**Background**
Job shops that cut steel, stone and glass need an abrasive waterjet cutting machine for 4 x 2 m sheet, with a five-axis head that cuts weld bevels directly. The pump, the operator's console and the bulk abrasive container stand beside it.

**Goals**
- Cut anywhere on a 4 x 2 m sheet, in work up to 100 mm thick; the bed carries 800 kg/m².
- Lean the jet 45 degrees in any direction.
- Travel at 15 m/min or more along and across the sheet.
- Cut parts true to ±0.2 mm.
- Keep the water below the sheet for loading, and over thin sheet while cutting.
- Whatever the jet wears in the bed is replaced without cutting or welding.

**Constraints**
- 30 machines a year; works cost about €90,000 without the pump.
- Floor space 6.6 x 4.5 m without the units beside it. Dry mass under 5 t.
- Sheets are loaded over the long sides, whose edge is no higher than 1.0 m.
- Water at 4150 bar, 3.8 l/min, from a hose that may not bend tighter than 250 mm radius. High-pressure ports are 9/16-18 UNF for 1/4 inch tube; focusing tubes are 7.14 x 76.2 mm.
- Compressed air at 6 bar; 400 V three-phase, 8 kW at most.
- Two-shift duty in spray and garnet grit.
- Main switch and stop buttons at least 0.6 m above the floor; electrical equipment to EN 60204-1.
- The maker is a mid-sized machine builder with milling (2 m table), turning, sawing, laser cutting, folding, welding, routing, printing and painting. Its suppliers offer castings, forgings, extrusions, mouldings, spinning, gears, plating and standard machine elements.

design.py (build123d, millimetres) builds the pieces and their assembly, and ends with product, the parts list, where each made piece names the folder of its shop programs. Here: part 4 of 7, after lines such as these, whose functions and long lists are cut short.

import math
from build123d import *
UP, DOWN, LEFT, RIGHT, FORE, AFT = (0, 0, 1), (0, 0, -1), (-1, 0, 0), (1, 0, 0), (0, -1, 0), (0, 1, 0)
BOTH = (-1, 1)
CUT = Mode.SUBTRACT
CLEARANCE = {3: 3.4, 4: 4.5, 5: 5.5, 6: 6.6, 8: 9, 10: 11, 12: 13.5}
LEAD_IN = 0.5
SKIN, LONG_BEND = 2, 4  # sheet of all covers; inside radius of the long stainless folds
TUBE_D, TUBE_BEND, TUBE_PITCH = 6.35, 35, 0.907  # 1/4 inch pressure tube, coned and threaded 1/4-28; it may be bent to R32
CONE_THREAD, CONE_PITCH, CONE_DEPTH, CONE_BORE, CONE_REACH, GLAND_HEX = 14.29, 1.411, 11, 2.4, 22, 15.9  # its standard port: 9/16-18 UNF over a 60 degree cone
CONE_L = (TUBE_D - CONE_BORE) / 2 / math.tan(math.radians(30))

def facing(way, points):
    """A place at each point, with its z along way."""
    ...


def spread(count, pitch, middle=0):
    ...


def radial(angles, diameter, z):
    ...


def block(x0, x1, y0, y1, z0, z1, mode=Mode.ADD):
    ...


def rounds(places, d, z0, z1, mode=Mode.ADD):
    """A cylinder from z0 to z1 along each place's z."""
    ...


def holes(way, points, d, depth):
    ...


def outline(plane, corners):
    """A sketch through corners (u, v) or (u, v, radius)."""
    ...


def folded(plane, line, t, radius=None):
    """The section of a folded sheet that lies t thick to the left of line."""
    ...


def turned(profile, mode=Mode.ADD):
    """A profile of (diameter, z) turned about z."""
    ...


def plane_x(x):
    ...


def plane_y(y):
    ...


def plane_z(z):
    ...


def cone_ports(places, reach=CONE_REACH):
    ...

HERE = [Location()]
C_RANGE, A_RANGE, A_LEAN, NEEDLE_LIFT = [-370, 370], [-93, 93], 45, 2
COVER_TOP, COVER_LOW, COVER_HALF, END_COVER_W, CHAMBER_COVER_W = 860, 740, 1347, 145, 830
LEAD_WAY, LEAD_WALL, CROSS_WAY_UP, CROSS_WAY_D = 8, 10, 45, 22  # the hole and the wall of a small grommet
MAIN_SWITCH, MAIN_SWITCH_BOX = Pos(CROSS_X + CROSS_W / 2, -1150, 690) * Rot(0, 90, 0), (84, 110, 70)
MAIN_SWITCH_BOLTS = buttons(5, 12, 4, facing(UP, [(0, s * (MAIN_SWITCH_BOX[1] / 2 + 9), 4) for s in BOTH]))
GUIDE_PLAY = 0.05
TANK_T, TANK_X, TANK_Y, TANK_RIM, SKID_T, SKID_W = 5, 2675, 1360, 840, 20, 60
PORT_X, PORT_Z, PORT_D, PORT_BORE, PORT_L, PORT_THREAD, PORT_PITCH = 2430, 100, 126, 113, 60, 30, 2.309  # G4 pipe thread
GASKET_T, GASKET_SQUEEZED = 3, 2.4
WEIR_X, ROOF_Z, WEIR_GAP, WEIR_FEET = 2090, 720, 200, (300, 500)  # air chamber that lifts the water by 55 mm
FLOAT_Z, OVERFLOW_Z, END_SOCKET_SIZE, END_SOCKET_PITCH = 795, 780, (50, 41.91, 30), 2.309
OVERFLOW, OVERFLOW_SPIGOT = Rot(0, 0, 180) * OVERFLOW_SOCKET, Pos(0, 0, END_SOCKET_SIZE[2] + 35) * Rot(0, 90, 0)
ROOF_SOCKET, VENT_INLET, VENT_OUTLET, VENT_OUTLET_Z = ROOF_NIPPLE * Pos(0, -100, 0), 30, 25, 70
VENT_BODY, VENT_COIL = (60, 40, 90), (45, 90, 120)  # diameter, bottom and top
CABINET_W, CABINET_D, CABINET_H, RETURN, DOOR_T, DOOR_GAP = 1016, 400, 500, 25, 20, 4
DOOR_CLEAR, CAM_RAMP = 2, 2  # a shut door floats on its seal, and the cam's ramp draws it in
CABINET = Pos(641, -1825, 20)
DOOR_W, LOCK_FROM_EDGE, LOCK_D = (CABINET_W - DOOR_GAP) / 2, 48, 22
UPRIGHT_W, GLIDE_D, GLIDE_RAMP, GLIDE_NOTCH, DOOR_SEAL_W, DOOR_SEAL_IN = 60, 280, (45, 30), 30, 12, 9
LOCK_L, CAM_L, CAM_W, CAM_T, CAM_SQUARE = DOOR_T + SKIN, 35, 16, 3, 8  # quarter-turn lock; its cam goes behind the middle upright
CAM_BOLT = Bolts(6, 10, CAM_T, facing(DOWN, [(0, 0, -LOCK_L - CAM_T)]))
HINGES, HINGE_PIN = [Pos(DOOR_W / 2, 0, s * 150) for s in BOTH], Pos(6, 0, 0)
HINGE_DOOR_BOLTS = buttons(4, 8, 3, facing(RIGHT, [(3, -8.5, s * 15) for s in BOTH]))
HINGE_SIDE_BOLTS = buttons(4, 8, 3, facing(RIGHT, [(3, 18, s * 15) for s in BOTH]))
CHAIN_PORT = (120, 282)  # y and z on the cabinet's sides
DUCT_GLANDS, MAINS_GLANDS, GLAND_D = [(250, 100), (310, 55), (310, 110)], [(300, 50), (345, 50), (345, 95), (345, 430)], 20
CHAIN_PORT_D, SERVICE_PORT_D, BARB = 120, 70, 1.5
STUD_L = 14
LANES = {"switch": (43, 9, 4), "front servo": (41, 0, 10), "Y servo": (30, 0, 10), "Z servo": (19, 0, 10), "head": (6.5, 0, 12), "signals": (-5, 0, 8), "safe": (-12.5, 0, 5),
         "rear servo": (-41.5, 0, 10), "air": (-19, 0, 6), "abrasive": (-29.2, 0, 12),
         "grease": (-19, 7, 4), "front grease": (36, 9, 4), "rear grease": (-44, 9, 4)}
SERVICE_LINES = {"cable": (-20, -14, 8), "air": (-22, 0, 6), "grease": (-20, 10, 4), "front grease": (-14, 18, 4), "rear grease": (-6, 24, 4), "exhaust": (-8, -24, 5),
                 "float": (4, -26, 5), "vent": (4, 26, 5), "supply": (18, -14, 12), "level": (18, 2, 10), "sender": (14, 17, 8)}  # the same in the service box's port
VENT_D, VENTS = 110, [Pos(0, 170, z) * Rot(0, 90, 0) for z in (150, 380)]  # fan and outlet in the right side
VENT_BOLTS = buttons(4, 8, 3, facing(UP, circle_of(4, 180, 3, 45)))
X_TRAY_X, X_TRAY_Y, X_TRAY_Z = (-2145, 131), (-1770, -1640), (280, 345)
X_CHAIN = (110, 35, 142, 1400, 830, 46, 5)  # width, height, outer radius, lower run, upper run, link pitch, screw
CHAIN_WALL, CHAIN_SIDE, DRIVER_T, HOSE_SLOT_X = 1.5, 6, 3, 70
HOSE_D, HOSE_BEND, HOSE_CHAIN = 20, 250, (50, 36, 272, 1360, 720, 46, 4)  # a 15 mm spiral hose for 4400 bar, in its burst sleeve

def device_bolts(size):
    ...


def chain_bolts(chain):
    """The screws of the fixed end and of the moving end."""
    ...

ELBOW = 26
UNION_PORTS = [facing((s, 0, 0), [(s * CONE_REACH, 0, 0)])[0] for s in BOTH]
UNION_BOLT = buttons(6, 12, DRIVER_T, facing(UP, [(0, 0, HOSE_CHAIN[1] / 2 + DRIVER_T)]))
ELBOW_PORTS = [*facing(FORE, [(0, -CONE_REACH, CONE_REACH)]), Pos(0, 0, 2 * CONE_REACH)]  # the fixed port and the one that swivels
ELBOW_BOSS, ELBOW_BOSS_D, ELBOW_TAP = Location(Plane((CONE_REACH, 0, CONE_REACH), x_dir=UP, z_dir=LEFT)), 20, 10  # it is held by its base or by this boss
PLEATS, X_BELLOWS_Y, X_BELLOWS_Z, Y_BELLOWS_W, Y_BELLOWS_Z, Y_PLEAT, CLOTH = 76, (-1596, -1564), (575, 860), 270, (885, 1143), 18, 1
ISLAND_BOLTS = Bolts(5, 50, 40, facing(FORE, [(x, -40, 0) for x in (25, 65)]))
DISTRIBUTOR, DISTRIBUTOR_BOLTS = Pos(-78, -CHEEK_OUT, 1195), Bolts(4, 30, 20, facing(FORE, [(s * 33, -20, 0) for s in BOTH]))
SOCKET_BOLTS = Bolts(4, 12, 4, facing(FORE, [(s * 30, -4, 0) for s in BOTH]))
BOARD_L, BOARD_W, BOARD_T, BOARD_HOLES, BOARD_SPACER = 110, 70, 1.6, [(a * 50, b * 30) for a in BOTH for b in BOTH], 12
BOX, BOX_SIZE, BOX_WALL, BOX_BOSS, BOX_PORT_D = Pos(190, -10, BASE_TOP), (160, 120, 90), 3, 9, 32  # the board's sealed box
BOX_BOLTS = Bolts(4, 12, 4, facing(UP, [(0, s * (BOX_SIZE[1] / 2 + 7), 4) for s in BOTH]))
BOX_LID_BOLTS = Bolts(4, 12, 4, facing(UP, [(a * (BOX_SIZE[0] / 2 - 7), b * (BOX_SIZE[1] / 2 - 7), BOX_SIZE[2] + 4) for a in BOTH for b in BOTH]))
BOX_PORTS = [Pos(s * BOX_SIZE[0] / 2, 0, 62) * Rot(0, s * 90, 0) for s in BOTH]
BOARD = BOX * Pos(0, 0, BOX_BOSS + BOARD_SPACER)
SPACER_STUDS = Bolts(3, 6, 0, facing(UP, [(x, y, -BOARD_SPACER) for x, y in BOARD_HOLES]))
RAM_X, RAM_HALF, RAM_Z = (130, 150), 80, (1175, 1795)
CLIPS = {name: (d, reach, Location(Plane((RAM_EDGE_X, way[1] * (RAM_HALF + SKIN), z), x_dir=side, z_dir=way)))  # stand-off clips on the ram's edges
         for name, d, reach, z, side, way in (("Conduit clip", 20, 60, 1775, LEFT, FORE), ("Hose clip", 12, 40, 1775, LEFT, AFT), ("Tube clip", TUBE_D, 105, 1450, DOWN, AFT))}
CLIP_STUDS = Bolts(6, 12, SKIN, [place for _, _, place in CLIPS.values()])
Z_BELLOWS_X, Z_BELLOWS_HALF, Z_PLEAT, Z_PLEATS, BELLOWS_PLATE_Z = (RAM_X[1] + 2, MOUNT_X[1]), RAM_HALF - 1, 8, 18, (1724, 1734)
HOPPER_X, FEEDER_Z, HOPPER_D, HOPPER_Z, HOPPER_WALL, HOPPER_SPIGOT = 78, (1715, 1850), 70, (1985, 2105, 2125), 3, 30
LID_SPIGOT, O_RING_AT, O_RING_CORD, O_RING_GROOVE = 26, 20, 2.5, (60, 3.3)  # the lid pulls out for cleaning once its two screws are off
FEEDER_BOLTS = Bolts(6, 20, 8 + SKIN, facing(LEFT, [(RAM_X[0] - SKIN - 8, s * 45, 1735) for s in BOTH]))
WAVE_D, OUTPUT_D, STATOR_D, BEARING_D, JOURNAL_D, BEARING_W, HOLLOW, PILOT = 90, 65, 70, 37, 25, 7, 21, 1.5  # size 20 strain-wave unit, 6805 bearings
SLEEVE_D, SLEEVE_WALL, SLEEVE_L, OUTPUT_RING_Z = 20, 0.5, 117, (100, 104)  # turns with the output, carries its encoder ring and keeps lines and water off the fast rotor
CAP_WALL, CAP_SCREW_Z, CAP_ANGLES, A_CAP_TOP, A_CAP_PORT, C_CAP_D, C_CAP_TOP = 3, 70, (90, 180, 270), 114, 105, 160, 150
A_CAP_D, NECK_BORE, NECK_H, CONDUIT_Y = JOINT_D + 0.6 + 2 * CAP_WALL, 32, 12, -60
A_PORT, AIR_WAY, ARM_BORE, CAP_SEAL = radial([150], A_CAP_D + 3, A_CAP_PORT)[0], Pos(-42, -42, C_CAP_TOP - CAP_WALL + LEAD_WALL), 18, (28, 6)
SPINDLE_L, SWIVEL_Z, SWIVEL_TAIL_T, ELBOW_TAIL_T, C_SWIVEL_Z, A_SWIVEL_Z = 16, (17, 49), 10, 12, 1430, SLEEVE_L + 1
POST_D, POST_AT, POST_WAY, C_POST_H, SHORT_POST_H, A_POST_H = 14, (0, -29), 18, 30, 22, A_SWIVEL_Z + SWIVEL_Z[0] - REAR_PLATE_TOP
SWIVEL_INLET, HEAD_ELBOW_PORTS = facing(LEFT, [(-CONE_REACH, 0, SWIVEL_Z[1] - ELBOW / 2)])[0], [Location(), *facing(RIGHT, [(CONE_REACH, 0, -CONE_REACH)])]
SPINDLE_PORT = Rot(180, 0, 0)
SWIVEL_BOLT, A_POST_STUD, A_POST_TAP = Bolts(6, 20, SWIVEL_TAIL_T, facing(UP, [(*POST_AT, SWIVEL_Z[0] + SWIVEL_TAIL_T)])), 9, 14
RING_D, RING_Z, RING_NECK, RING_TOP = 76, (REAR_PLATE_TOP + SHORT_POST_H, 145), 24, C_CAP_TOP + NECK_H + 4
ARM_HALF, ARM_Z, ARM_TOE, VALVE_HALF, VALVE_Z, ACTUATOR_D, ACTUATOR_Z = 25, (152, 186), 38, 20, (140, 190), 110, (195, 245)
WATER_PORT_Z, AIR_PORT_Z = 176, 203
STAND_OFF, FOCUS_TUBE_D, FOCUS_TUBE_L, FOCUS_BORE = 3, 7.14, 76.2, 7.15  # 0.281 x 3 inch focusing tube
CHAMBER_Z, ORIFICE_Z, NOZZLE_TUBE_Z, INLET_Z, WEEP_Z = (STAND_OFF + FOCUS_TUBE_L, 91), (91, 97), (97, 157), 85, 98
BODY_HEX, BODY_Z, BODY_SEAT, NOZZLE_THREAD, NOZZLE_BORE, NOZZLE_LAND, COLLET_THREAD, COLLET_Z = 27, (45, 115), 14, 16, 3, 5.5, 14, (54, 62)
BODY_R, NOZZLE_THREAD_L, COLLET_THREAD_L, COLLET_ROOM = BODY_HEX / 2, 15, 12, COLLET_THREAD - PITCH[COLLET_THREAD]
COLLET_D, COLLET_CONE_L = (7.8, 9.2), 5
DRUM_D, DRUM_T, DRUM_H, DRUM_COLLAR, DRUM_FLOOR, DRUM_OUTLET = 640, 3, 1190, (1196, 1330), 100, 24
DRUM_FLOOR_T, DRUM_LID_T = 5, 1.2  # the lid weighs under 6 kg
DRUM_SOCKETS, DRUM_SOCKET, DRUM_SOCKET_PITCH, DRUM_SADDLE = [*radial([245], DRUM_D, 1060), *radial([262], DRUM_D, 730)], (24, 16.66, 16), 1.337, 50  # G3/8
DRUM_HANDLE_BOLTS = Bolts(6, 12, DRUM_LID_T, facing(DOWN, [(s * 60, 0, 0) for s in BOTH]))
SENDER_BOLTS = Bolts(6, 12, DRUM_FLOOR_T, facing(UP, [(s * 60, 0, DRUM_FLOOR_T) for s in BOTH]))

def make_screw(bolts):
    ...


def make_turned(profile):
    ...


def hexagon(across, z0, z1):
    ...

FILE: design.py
def make_mixing_chamber():
    """The inlet's nose keys it."""
    low, top = CHAMBER_Z
    with BuildPart() as part:
        turned([(4.5, low), (BODY_SEAT - 1, low), (BODY_SEAT - 0.02, low + LEAD_IN), (BODY_SEAT - 0.02, top), (6, top), (6, low + 3)])
        holes(RIGHT, [(BODY_SEAT / 2, 0, INLET_Z)], 4.7, 2)
        holes(RIGHT, [(BODY_SEAT / 2, 0, INLET_Z)], 3.4, BODY_SEAT / 2)
    return part.part


def make_collet():
    """The nut's cone closes its four jaws on the focusing tube, and its closed end seals the chamber's suction."""
    (low, top), (small, large) = COLLET_Z, COLLET_D
    with BuildPart() as part:
        turned([(FOCUS_TUBE_D - 0.08, low), (small, low), (large, low + COLLET_CONE_L), (large, top), (FOCUS_TUBE_D - 0.08, top)])
        with Locations(*[Pos(0, 0, low) * Rot(0, 0, angle) for angle in (0, 90)]):
            Box(large + 1, 0.5, 2 * COLLET_CONE_L + 2, mode=CUT)
    return part.part


def make_collet_nut():
    low, top, (small, large) = BODY_Z[0] - 9, BODY_Z[0] + COLLET_THREAD_L - 1, COLLET_D
    with BuildPart() as part:
        rounds(HERE, COLLET_THREAD, low, top)
        hexagon(17, low, low + 7)
        turned([(0, low), (small, low), (small, COLLET_Z[0]), (large, COLLET_Z[0] + COLLET_CONE_L), (0, COLLET_Z[0] + COLLET_CONE_L)], CUT)
    return part.part


def make_pressure_gland():
    """Drawn as one with the collar that is screwed on the tube"""
    with BuildPart() as part:
        turned([(0, -CONE_DEPTH), (9.5, -CONE_DEPTH), (9.5, 1.5 - CONE_DEPTH), (CONE_THREAD, 1.5 - CONE_DEPTH), (CONE_THREAD, 0), (0, 0)])
        hexagon(GLAND_HEX, 0, 9)
        rounds(HERE, TUBE_D, -CONE_DEPTH, 9, CUT)
    return part.part


def make_nipple(length):
    """From the face of the port at z = 0 to the face of the other."""
    low, top = -CONE_DEPTH, length + CONE_DEPTH
    return make_turned([(CONE_BORE, low - CONE_L), (TUBE_D, low), (TUBE_D, top), (CONE_BORE, top + CONE_L)])


def tail(z0, z1):
    """Reaches out to a post."""
    block(-POST_D / 2 - 1, POST_D / 2 + 1, POST_AT[1] - POST_D / 2 - 1, 0, z0, z1)


def spindle_stem(play=0):
    low = SWIVEL_Z[0]
    return [(10 + 2 * play, SPINDLE_L), (10 + 2 * play, low + 4 - play), (16 + 2 * play, low + 4 - play), (16 + 2 * play, low + 9 + play), (6 + 2 * play, low + 9 + play),
            (6 + 2 * play, low + 15 + play)]


def make_pressure_swivel():
    (low, top), half = SWIVEL_Z, ELBOW / 2
    with BuildPart() as part:
        block(-CONE_REACH, half, -half, half, low, top)
        tail(low, low + SWIVEL_TAIL_T)
        stem = spindle_stem(GUIDE_PLAY)
        turned([(0, SPINDLE_L), *stem, (CONE_BORE, stem[-1][1]), (CONE_BORE, top - half + 1), (0, top - half + 1)], CUT)
        cone_ports([SWIVEL_INLET])
        SWIVEL_BOLT.clear()
    return part.part


def make_swivel_spindle():
    stem = spindle_stem()
    with BuildPart() as part:
        hexagon(22, 0, SPINDLE_L)
        turned([(0, SPINDLE_L), *stem, (0, stem[-1][1])])
        cone_ports([SPINDLE_PORT], stem[-1][1])
    return part.part


def make_head_elbow():
    half = ELBOW / 2
    with BuildPart() as part:
        block(-half, CONE_REACH, -half, half, -CONE_REACH - half, 0)
        tail(-ELBOW_TAIL_T, 0)
        cone_ports(HEAD_ELBOW_PORTS, CONE_REACH + 1)
        rounds([Pos(*POST_AT, 0)], CLEARANCE[6], -ELBOW_TAIL_T, 0, CUT)
    return part.part


def make_cap_seal():
    (d, w), lip, top = CAP_SEAL, SLEEVE_D - 0.5, A_CAP_TOP
    return make_turned([(SLEEVE_D + 1, top - w), (d + 0.3, top - w), (d + 0.3, top), (d - 2, top), (d - 2, top - w + 2), (SLEEVE_D + 2.5, top - w + 2), (SLEEVE_D + 2.5, top - 1),
                        (lip, top - 1), (lip, top - 2)])


def clip_eye(name):
    d, reach, _ = CLIPS[name]
    return Pos(d / 2 + 9, 0, reach - d / 2 - 2) * Rot(90, 0, 0)


def make_clip(name):
    d, reach, _ = CLIPS[name]
    with BuildPart() as part:
        turned([(0, -CLIP_STUDS.length), (CLIP_STUDS.d, -CLIP_STUDS.length), (CLIP_STUDS.d, 0), (12, 0), (12, reach), (0, reach)])
        block(0, clip_eye(name).position.X, -5, 5, reach - 3, reach - 0.5)
        rounds([clip_eye(name)], d + 4, -7, 7)
        rounds([clip_eye(name)], d, -7, 7, CUT)
    return part.part


def make_valve_actuator():
    low, top = ACTUATOR_Z
    with BuildPart() as part:
        turned([(3.06, VALVE_Z[1]), (30, VALVE_Z[1]), (30, low), (ACTUATOR_D, low, 6), (ACTUATOR_D, top, 6), (3, top), (3, 215 + NEEDLE_LIFT), (90.1, 215 + NEEDLE_LIFT),
                (90.1, 203), (3.06, 203)])
        holes(AFT, [(0, ACTUATOR_D / 2, AIR_PORT_Z)], 4, 14)
    return part.part


def make_valve_needle():
    return make_turned([(0, 162), (3, 162), (3, 206), (90, 206), (90, 215), (0, 215)])


def make_feeder():
    low, top = FEEDER_Z
    with BuildPart() as part:
        block(30, RAM_X[0], -35, 35, low, top - 25)
        block(RAM_X[0] - SKIN - 8, RAM_X[0], -55, 55, low, RAM_Z[1])
        rounds([Pos(HOPPER_X, 0, 0)], 60, top - 25, top)
        rounds(facing(FORE, [(HOPPER_X - 10, -35, low + 62)]), 56, 0, 38)  # metering motor
        holes(UP, [(HOPPER_X, 0, top)], HOPPER_SPIGOT, 21)
        holes(UP, [(HOPPER_X, 0, top)], 8, top - low)
        holes(LEFT, [(HOPPER_X - 30, 0, top - 10)], 6, 20)
        FEEDER_BOLTS.clear()
    return part.part


def make_lip_seal():
    lip, rim = OUTPUT_D - 0.5, WAVE_D + 0.3
    return make_turned([(OUTPUT_D + 1, 4), (rim, 4), (rim, 12), (WAVE_D - 4, 12), (WAVE_D - 4, 6), (OUTPUT_D + 3, 6), (OUTPUT_D + 3, 10), (lip, 10), (lip, 8.5)])


def make_neck_seal():
    """Snaps into the C cap's neck; its lip wipes the slip ring's rotor."""
    lip, low = RING_NECK - 0.5, -NECK_H - CAP_WALL
    return make_turned([(lip, 2), (NECK_BORE + 4, 2), (NECK_BORE + 4, 0), (NECK_BORE, 0), (NECK_BORE, low), (NECK_BORE + 1, low), (NECK_BORE - 1, low - 1.5),
                        (NECK_BORE - 6, low - 1.5), (NECK_BORE - 6, 0), (lip, 0.5)])


def make_focusing_tube():
    return make_turned([(1.02, 0), (3, 0), (FOCUS_TUBE_D, 8), (FOCUS_TUBE_D, FOCUS_TUBE_L), (4.5, FOCUS_TUBE_L), (1.02, FOCUS_TUBE_L - 6)])


def make_o_ring():
    with BuildPart() as part:
        with Locations((0, 0, HOPPER_Z[1] - O_RING_AT)):
            Torus((O_RING_GROOVE[0] + O_RING_CORD) / 2, O_RING_CORD / 2)
    return part.part


def make_drum_seal():
    bore, top = DRUM_D - 2 * DRUM_T, DRUM_H + 16
    return make_turned([(bore, DRUM_H), (DRUM_D, DRUM_H), (DRUM_D, DRUM_H - 10), (DRUM_D + 8, DRUM_H - 10), (DRUM_D + 8, top), (DRUM_D + 1, top),
                        (DRUM_D + 1, DRUM_COLLAR[0]), (bore, DRUM_COLLAR[0])])


def make_x_bellows(length):
    depth = X_BELLOWS_Y[1] - X_BELLOWS_Y[0]
    folds = [(length * k / (2 * PLEATS), (depth - CLOTH) * (k % 2)) for k in range(2 * PLEATS + 1)]
    with BuildPart() as part:
        extrude(outline(plane_z(X_BELLOWS_Z[0]), folds + [(x, y + CLOTH) for x, y in folds[::-1]]), X_BELLOWS_Z[1] - X_BELLOWS_Z[0])
        for x in (0, length - CLOTH):
            block(x, x + CLOTH, 0, depth, *X_BELLOWS_Z)
    return part.part


def make_y_bellows(length):
    def arch(y, outer, inner):
        w, (low, top) = Y_BELLOWS_W / 2, Y_BELLOWS_Z
        side = [(w - outer, top - outer), (w - outer, low), (w - inner, low), (w - inner, top - inner)]
        return outline(plane_y(y), side + [(-x, z) for x, z in side[::-1]])

    steps = [(CLOTH + (length - 2 * CLOTH) * k / (2 * PLEATS), Y_PLEAT * (k % 2)) for k in range(2 * PLEATS + 1)]
    with BuildPart() as part:
        loft([arch(y, depth, depth + CLOTH) for y, depth in steps], ruled=True)
        for y in (CLOTH, length):
            extrude(arch(y, 0, Y_PLEAT + CLOTH), CLOTH)
    return part.part


def make_z_bellows(length):
    def channel(z, outer, inner):
        (front, back), w = Z_BELLOWS_X, Z_BELLOWS_HALF
        side = [(back - outer, w - outer), (front, w - outer), (front, w - inner), (back - inner, w - inner)]
        return outline(plane_z(z), side + [(x, -y) for x, y in side[::-1]])

    steps = [(CLOTH + (length - 2 * CLOTH) * k / (2 * Z_PLEATS), Z_PLEAT * (k % 2)) for k in range(2 * Z_PLEATS + 1)]
    with BuildPart() as part:
        loft([channel(z, depth, depth + CLOTH) for z, depth in steps], ruled=True)
        for z in (0, length - CLOTH):
            extrude(channel(z, 0, Z_PLEAT + CLOTH), CLOTH)
    return part.part


def make_chain(chain):
    """The links are drawn as one thin-walled band; their shelf and dividers are left off"""
    w, h, r, lower, upper, pitch, _ = chain

    def band(wall):
        out, inner = r - wall, r - h + wall
        with BuildSketch(Plane.XZ) as sketch:
            with BuildLine():
                Polyline((0, -out), (lower, -out), (lower, -inner), (0, -inner))
                ThreePointArc((0, -inner), (-inner, 0), (0, inner))
                Polyline((0, inner), (upper, inner), (upper, out), (0, out))
                ThreePointArc((0, out), (-out, 0), (0, -out))
            make_face()
        return sketch.sketch

    mid, turns = r - h / 2, round(math.pi * r / pitch)
    gaps = [Pos((k + 0.5) * pitch, 0, s * mid) for s, run in ((-1, lower), (1, upper)) for k in range(int(run / pitch) - 1)]
    gaps += [Rot(0, -180 * (k + 0.5) / turns, 0) * Pos(0, 0, mid) for k in range(turns)]
    with BuildPart() as part:
        extrude(band(0), w / 2, both=True)
        extrude(band(CHAIN_WALL), w / 2 - CHAIN_WALL, both=True, mode=CUT)
        with Locations(*gaps):
            Box(pitch / 3, w - 2 * CHAIN_SIDE, h + 4, mode=CUT)
        for bolts in chain_bolts(chain):
            bolts.clear()
    return part.part


def make_device(size):
    """A cabinet device on its mounting foot, with a terminal strip below."""
    w, d, h = size
    with BuildPart() as part:
        block(-w / 2, w / 2, -d, 0, -h / 2, h / 2)
        block(-w / 2, w / 2, -3, 0, -h / 2 - 18, h / 2 + 18)
        block(-w / 2 + 6, w / 2 - 6, -d - 10, -d, -h / 2 + 8, -h / 2 + 30)
        device_bolts(size).clear()
    return part.part


def make_vent(depth):
    """A louvred filter on a flange; depth is what stands inside the cabinet."""
    with BuildPart() as part:
        block(-75, 75, -75, 75, 0, 3)
        block(-55, 55, -55, 55, 3, 15)
        rounds(HERE, VENT_D, -depth, 0)
        for x in spread(6, 13):
            block(x - 3, x + 3, -37, 37, -depth, 15, CUT)
        VENT_BOLTS.clear()
    return part.part


def make_grommet(hole, wall, lip, ways):
    """Snaps into a hole and grips each line in a way (x, y, diameter) of its own; z = 0 is the outer face of the wall."""
    with BuildPart() as part:
        turned([(0, 2), (hole + 4 * lip, 2), (hole + 4 * lip, 0), (hole, 0), (hole, -wall), (hole + lip, -wall), (hole - lip, -wall - 1.5), (0, -wall - 1.5)])
        for x, y, d in ways:
            holes(UP, [(x, y, 2)], d, wall + 3.5)
    return part.part


def make_lead_grommet(d=5):
    return make_grommet(LEAD_WAY, LEAD_WALL, 1, [(0, 0, d)])


def make_chain_grommet():
    low = X_TRAY_Z[0] + SKIN + X_CHAIN[1] / 2 - CABINET.position.Z - CHAIN_PORT[1]
    return make_grommet(CHAIN_PORT_D, SKIN, BARB, [(low + up, across, d) for across, up, d in list(LANES.values())[:8]])


def make_service_grommet():
    return make_grommet(SERVICE_PORT_D, SKIN, BARB, [(-dz, dy, d) for dy, dz, d in SERVICE_LINES.values()])


def make_gland():
    """Drawn wide open; its nut closes it on the cable."""
    with BuildPart() as part:
        turned([(0, -9), (GLAND_D, -9), (GLAND_D, 0), (22, 0), (22, 19), (17, 24), (0, 24)])
        hexagon(24, 0, 4)
        hexagon(24, 8, 18)
        rounds(HERE, 14, -9, 24, CUT)
    return part.part


def make_earth_stud():
    with BuildPart() as part:
        turned([(0, 0), (12, 0), (12, 4), (6, 4), (6, STUD_L), (0, STUD_L)])
        hexagon(10, 4, 9.2)
    return part.part


def make_distributor():
    with BuildPart() as part:
        block(-40, 40, -20, 0, -15, 15)
        rounds([Pos(x, -10, 0) for x in spread(3, 20)], 9, 15, 30)
        DISTRIBUTOR_BOLTS.clear()
    return part.part


def make_hinge():
    """The leaf on the cabinet, with the pin and the shoulder that ends the swing."""
    with BuildPart() as part:
        block(0, 3, 0.3, 26, -24, 24)
        rounds([HINGE_PIN], 9.2, -24, 24, CUT)
        block(0, 9, 0.3, 13, -8, 8)
        rounds([HINGE_PIN], 9, -8, 8)
        rounds([HINGE_PIN], 4, -24, 24)
        HINGE_SIDE_BOLTS.clear()
    return part.part


def make_hinge_leaf():
    with BuildPart() as part:
        block(0, 3, -16, -0.3, -24, 24)
        rounds([HINGE_PIN], 9, -24, 24)
        rounds([HINGE_PIN], 11, -8.05, 8.05, CUT)
        rounds([HINGE_PIN], 4.1, -24, 24, CUT)
        HINGE_DOOR_BOLTS.clear()
    return part.part


def make_door_seal():
    """Foam of 25 mm, drawn as the shut door squeezes it."""
    w, h = DOOR_W / 2 - DOOR_SEAL_IN, CABINET_H / 2 - DOOR_SEAL_IN
    with BuildPart() as part:
        block(-w, w, SKIN - DOOR_T, 0, -h, h)
        block(DOOR_SEAL_W - w, w - DOOR_SEAL_W, SKIN - DOOR_T, 0, DOOR_SEAL_W - h, h - DOOR_SEAL_W, CUT)
    return part.part


def make_lock():
    """The two horns on its barrel end the cam's quarter turn."""
    with BuildPart() as part:
        with BuildSketch():
            SlotOverall(60, 30, rotation=90)
        extrude(amount=9)
        rounds(HERE, LOCK_D, -LOCK_L - CAM_T, 0)
        block(-CAM_W / 2, LOCK_D, -CAM_W / 2, LOCK_D, -LOCK_L - CAM_T, 0.05 - LOCK_L, CUT)
        rounds(HERE, 14.1, -LOCK_L, 9, CUT)
        rounds(HERE, 18.1, 0, 9, CUT)
    return part.part


def make_lock_spindle():
    with BuildPart() as part:
        turned([(0, -LOCK_L), (14, -LOCK_L), (14, 0.05), (18, 0.05), (18, 2), (0, 2)])
        block(-3.5, 3.5, -3.5, 3.5, 2, 8)  # takes the cabinet key
        block(-CAM_SQUARE / 2, CAM_SQUARE / 2, -CAM_SQUARE / 2, CAM_SQUARE / 2, -LOCK_L - CAM_T, -LOCK_L)
        holes(DOWN, [(0, 0, -LOCK_L - CAM_T)], CAM_BOLT.d, CAM_BOLT.length + 2)
    return part.part


def make_lock_cam():
    low, half = -LOCK_L - CAM_T, CAM_SQUARE / 2 + 0.03
    with BuildPart() as part:
        rounds(HERE, CAM_W - 0.1, low, -LOCK_L)
        block(0, CAM_L, 0.05 - CAM_W / 2, CAM_W / 2 - 0.05, low, -LOCK_L)
        block(-half, half, -half, half, low, -LOCK_L, CUT)
        for s in BOTH:
            extrude(outline(plane_x(LOCK_D / 2 + 2), [(s * CAM_W / 8, -LOCK_L), (s * CAM_W / 2, -LOCK_L), (s * CAM_W / 2, -LOCK_L - CAM_RAMP)]), CAM_L, mode=CUT)
    return part.part


def make_contact_block(w, h, depth):
    with BuildPart() as part:
        block(-w / 2, w / 2, -h / 2, h / 2, -8 - depth, -8)
        rounds(HERE, LOCK_D, -17, -8, CUT)
    return part.part


def make_panel_unit(head):
    """A plug or switch for a 22 mm hole: head is its outline over the panel."""
    return make_turned([(0, -16), (LOCK_D, -16), (LOCK_D, 0), *head, (0, head[-1][1])])


def make_main_switch():
    h, w, d = MAIN_SWITCH_BOX
    with BuildPart() as part:
        with BuildSketch():
            RectangleRounded(h, w, 6)
        extrude(amount=d)
        block(-12, 12, -w / 2 - 18, w / 2 + 18, 0, MAIN_SWITCH_BOLTS.grip)
        rounds(HERE, 60, d, d + 8)
        block(-26, 26, -7, 7, d + 8, d + 30)
        MAIN_SWITCH_BOLTS.clear()
    return part.part


def make_drain_cap():
    face = PORT_L + GASKET_SQUEEZED
    with BuildPart() as part:
        turned([(0, PORT_L - PORT_THREAD), (PORT_BORE, PORT_L - PORT_THREAD), (PORT_BORE, face), (140, face), (140, PORT_L + 32, 8), (0, PORT_L + 32)])
        for s in BOTH:
            block(s * 68, s * 78, -7, 7, face, PORT_L + 22)  # lugs for a hook spanner
    return part.part


def socket_spigot(size):
    """The thread and the hexagon of what is screwed into a welding socket."""
    outer, d, length = size
    rounds(HERE, d, length / 3, length)
    hexagon(outer, length, length + 10)


def make_overflow():
    """Drawn along its socket; the hose goes down along x."""
    _, _, length = END_SOCKET_SIZE
    with BuildPart() as part:
        socket_spigot(END_SOCKET_SIZE)
        rounds(HERE, 42, length + 10, length + 57)
        rounds([OVERFLOW_SPIGOT], 32, 0, 70)
        rounds(HERE, 32, 0, length + 51, CUT)
        rounds([OVERFLOW_SPIGOT], 26, 0, 70, CUT)
    return part.part


def make_vent_valve():
    """Drawn without its seat and plunger"""
    with BuildPart() as part:
        socket_spigot(END_SOCKET_SIZE)
        rounds(HERE, *VENT_BODY)
        rounds(HERE, *VENT_COIL)
        rounds(HERE, VENT_INLET, 0, VENT_OUTLET_Z + VENT_INLET / 2, CUT)
        rounds(radial([180], 0, VENT_OUTLET_Z), VENT_OUTLET, 0, VENT_BODY[0], CUT)
    return part.part


def make_float_switch():
    """Its float is drawn as one with its stem"""
    with BuildPart() as part:
        socket_spigot(END_SOCKET_SIZE)
        rounds(HERE, 12, -25, END_SOCKET_SIZE[2])
        rounds(HERE, 26, -70, -25)
    return part.part


def make_drum_socket():
    outer, bore, length = DRUM_SOCKET
    with BuildPart() as part:
        rounds(HERE, DRUM_SADDLE, -DRUM_T, DRUM_T)
        rounds(facing(RIGHT, [(0, 0, -DRUM_D / 2)]), DRUM_D, -DRUM_SADDLE, DRUM_SADDLE, CUT)
        rounds(HERE, outer, -DRUM_T, length)
        rounds(HERE, bore, -DRUM_T, length, CUT)
    return part.part


def make_drum_fitting():
    length = DRUM_SOCKET[2]
    with BuildPart() as part:
        socket_spigot(DRUM_SOCKET)
        rounds(HERE, 14, length + 10, length + 26)
        rounds(HERE, 6, 0, length + 26, CUT)
    return part.part


def make_drum_valve():
    """Drawn shut, as one with its lever"""
    length = DRUM_SOCKET[2]
    with BuildPart() as part:
        socket_spigot(DRUM_SOCKET)
        rounds(HERE, 28, length + 10, length + 50)
        rounds(radial([-40], 0, length + 30), 10, 0, 24)
        with Locations(Rot(0, 0, -40) * Pos(22, 40, length + 30)):
            Box(4, 100, 16)
    return part.part


def make_elbow():
    """Its spindle is drawn as one with its body"""
    with BuildPart() as part:
        block(-ELBOW / 2, ELBOW / 2, -CONE_REACH, ELBOW / 2, 0, 2 * CONE_REACH)
        rounds([ELBOW_BOSS], ELBOW_BOSS_D, 0, CONE_REACH - ELBOW / 2)
        cone_ports(ELBOW_PORTS, CONE_REACH + 1)
        rounds([*HERE, ELBOW_BOSS], 6, 0, ELBOW_TAP, CUT)
    return part.part


def make_union():
    with BuildPart() as part:
        block(-CONE_REACH, CONE_REACH, -ELBOW / 2, ELBOW / 2, -ELBOW / 2, HOSE_CHAIN[1] / 2)
        cone_ports(UNION_PORTS)
        UNION_BOLT.bought_tap()
    return part.part


def make_tube_clamp():
    with BuildPart() as part:
        block(-9, 9, -15, 15, 0, CONE_REACH + 10)
        holes(AFT, [(0, 15, CONE_REACH)], TUBE_D, 30)
        holes(DOWN, [(0, 0, 0)], 6, 10)
    return part.part


def make_valve_island():
    with BuildPart() as part:
        with BuildSketch(Plane.XZ):
            RectangleRounded(160, 76, 10)
        extrude(amount=40)
        ISLAND_BOLTS.clear()
    return part.part


def make_head_socket():
    with BuildPart() as part:
        block(-38, 38, -4, 0, -26, 26)
        block(-23, 23, -50, -4, -26, 26)
        rounds([Pos(0, -28, 0)], 28, 26, 50)
        SOCKET_BOLTS.clear()
    return part.part


def make_board_box():
    length, width, height = BOX_SIZE
    with BuildPart() as part:
        with BuildSketch():
            RectangleRounded(length, width, 7)
        extrude(amount=height)
        with BuildSketch(plane_z(BOX_WALL)):
            RectangleRounded(length - 2 * BOX_WALL, width - 2 * BOX_WALL, 4)
        extrude(amount=height, mode=CUT)
        block(-10, 10, -width / 2 - 14, width / 2 + 14, 0, BOX_BOLTS.grip)
        rounds(BOX_LID_BOLTS.places, 12, -BOX_LID_BOLTS.grip - height, -BOX_LID_BOLTS.grip)
        rounds([Pos(x, y, 0) for x, y in BOARD_HOLES], 9, 0, BOX_BOSS)
        rounds(SPACER_STUDS.at(BOARD).within(BOX).places, SPACER_STUDS.d, -SPACER_STUDS.length - 1, 0, CUT)
        rounds(BOX_PORTS, BOX_PORT_D, -BOX_WALL, 0, CUT)
        BOX_BOLTS.clear()
        BOX_LID_BOLTS.bought_tap()
    return part.part


def make_box_lid():
    """Its gasket is foamed in."""
    with BuildPart() as part:
        with BuildSketch(plane_z(BOX_SIZE[2])):
            RectangleRounded(*BOX_SIZE[:2], 7)
        extrude(amount=BOX_LID_BOLTS.grip)
        BOX_LID_BOLTS.clear()
    return part.part


def make_board_spacer():
    with BuildPart() as part:
        hexagon(5.5, 0, BOARD_SPACER)
        rounds(HERE, 3, -6, 0)
        holes(UP, [(0, 0, BOARD_SPACER)], 3, 7)
    return part.part


def make_drum_handle():
    with BuildPart() as part:
        extrude(folded(Plane.XZ, [(67, 0), (67, 65), (-67, 65), (-67, 0)], 14, 6), 7, both=True)
        DRUM_HANDLE_BOLTS.at(Pos(0, 0, -DRUM_LID_T)).bought_tap()
    return part.part


def make_abrasive_sender():
    with BuildPart() as part:
        block(-75, 75, -25, 25, -8, 0)
        rounds(HERE, 90, -80, -8)
        holes(UP, [(0, 0, 0)], DRUM_OUTLET, 50)
        SENDER_BOLTS.bought_tap()
    return part.part


def make_sheet_stock(length, width, t):
    with BuildPart() as part:
        block(0, length, 0, width, 0, t)
    return part.part

def make_weir_strip():
    """Carries the inner edge of the chamber cover."""
    with BuildPart() as part:
        block(WEIR_X - 4, WEIR_X + TANK_T + 4, 20 - COVER_HALF, COVER_HALF - 20, TANK_RIM - 12, COVER_TOP - SKIN)
        block(WEIR_X, WEIR_X + TANK_T, -COVER_HALF, COVER_HALF, TANK_RIM - 12, TANK_RIM, CUT)
    return part.part


# ---- putting it together

PLACED, SCREWS = {}, {}


def copies(name, shape, places, body="frame"):
    """The copies of a piece. Several bodies share them out evenly, in order."""
    bodies = [body] if isinstance(body, str) else body
    PLACED[name] = [(f"{name}-{k + 1}", place, bodies[k * len(bodies) // len(places)]) for k, place in enumerate(places)]
    return [place * shape for place in places]


def screws(name, bolts, body="frame"):
    SCREWS[name] = {"bought": f"{bolts.kind} M{bolts.d}x{bolts.length}", "finish": "stainless steel"}
    return copies(name, make_screw(bolts), bolts.places, body)


def within(frames, places):
    return [frame * place for frame in frames for place in places]


def named(name):
    return [copy for copy, _, _ in PLACED[name]]


def put(names, way=UP, travel=300, part=(0, 1), path=None):
    """Steps for the copies of a piece, or of the pieces of one unit; way is in the first piece's own frame. part: the k-th of n equal shares."""
    def share(name):
        count = len(PLACED[name]) // part[1]
        return PLACED[name][part[0] * count:(part[0] + 1) * count]

    def turn(place, move):
        return tuple(round(v, 6) + 0 for v in (place * Pos(*move)).position - place.position)

    steps = {}
    for row in zip(*map(share, [names] if isinstance(names, str) else names)):
        steps.setdefault(tuple(turn(row[0][1], move) for move in path or [way]), []).extend(copy for copy, _, _ in row)
    return [{"put": batch, "path": moves} if path else {"put": batch, "from": moves[0], "travel": travel} for moves, batch in steps.items()]


def singly(names, way=UP, travel=300):
    count = len(PLACED[names if isinstance(names, str) else names[0]])
    return [step for k in range(count) for step in put(names, way, travel, (k, count))]


def drive_in(*names, part=(0, 1)):
    return [step for name in names for step in put(name, UP, int(SCREWS[name]["bought"].rpartition("x")[2]) + 5, part)]


def group(name, steps, way=UP, travel=300, path=None):
    return [{"group": name, "steps": steps}, {"put": [f"@{name}"], **({"path": path} if path else {"from": way, "travel": travel})}]


def joined(kind, first, second):
    """Joins the copies of one piece to those of another, shared out evenly."""
    a, b = named(first), named(second)
    count = max(len(a), len(b))
    return [[a[k * len(a) // count], b[k * len(b) // count], kind] for k in range(count)]


def made(name, material, finish):
    return {name: {"folder": name.lower().replace(" ", "_"), "material": material, "finish": finish}}


def bought(name, what, finish, grams=None, **more):
    return {name: {"bought": what, "finish": finish, **({"grams": grams} if grams else {}), **more}}


def spot(frame, *point):
    return [round(v, 2) for v in (frame * Pos(*point)).position]


def axis_of(frame):
    return [round(v, 6) for v in (frame * Pos(0, 0, 1)).position - frame.position]


def spin(name, on, frame, way=None):
    return {"name": name, "type": "hinge", "on": on, "moves": name, "at": spot(frame, 0, 0, 0), "axis": way or axis_of(frame)}


# ---- cables and hoses

RUBBER, SERVO_CABLE, WIRE, AIR, GRIT, PIPE = "black rubber", "#202022 plastic", "grey plastic", "#202428 plastic", "#b8b0a0 plastic", "stainless steel"
EARTH = "#9ab020 plastic"
SWEEP = 2000  # a bend that takes all the room it has


def on(body, bend, *corners, frame=Location()):
    """Corners of a cable's way that one body carries, each rounded with the radius bend."""
    return [(body, bend, (frame * Pos(*corner)).position) for corner in corners]


def abreast(way, shift):
    """The way that runs beside another; shift is square to its first run."""
    runs = [(b[2] - a[2]).normalized() for a, b in zip(way, way[1:])]
    shift, beside = Vector(shift), []
    for (body, bend, point), before, after in zip(way, [runs[0], *runs], [*runs, runs[-1]]):
        mitre = shift - before * shift.dot(before + after) / before.dot(before + after)
        beside.append((body, bend, point + mitre))
        shift = mitre - after * mitre.dot(after)
    return beside


def cable(d, finish, *ways):
    corners = [corner for way in ways for corner in way]
    runs = [b[2] - a[2] for a, b in zip(corners, corners[1:])]
    wanted = [0, *(bend * math.tan(math.radians(a.get_angle(b)) / 2) for (_, bend, _), a, b in zip(corners[1:], runs, runs[1:])), 0]
    through = []
    for k, run in enumerate(runs):
        way, share = run.normalized(), min(1, run.length / (wanted[k] + wanted[k + 1] + 1e-6))
        ends = [(corners[k][0], corners[k][2] + way * wanted[k] * share), (corners[k + 1][0], corners[k + 1][2] - way * wanted[k + 1] * share)]
        through += [[body, [round(v, 1) for v in point], [round(v, 3) for v in way]] for body, point in ends[:1 + ((ends[1][1] - ends[0][1]).length > 1)]]
    return {"d": d, "finish": finish, "through": through}
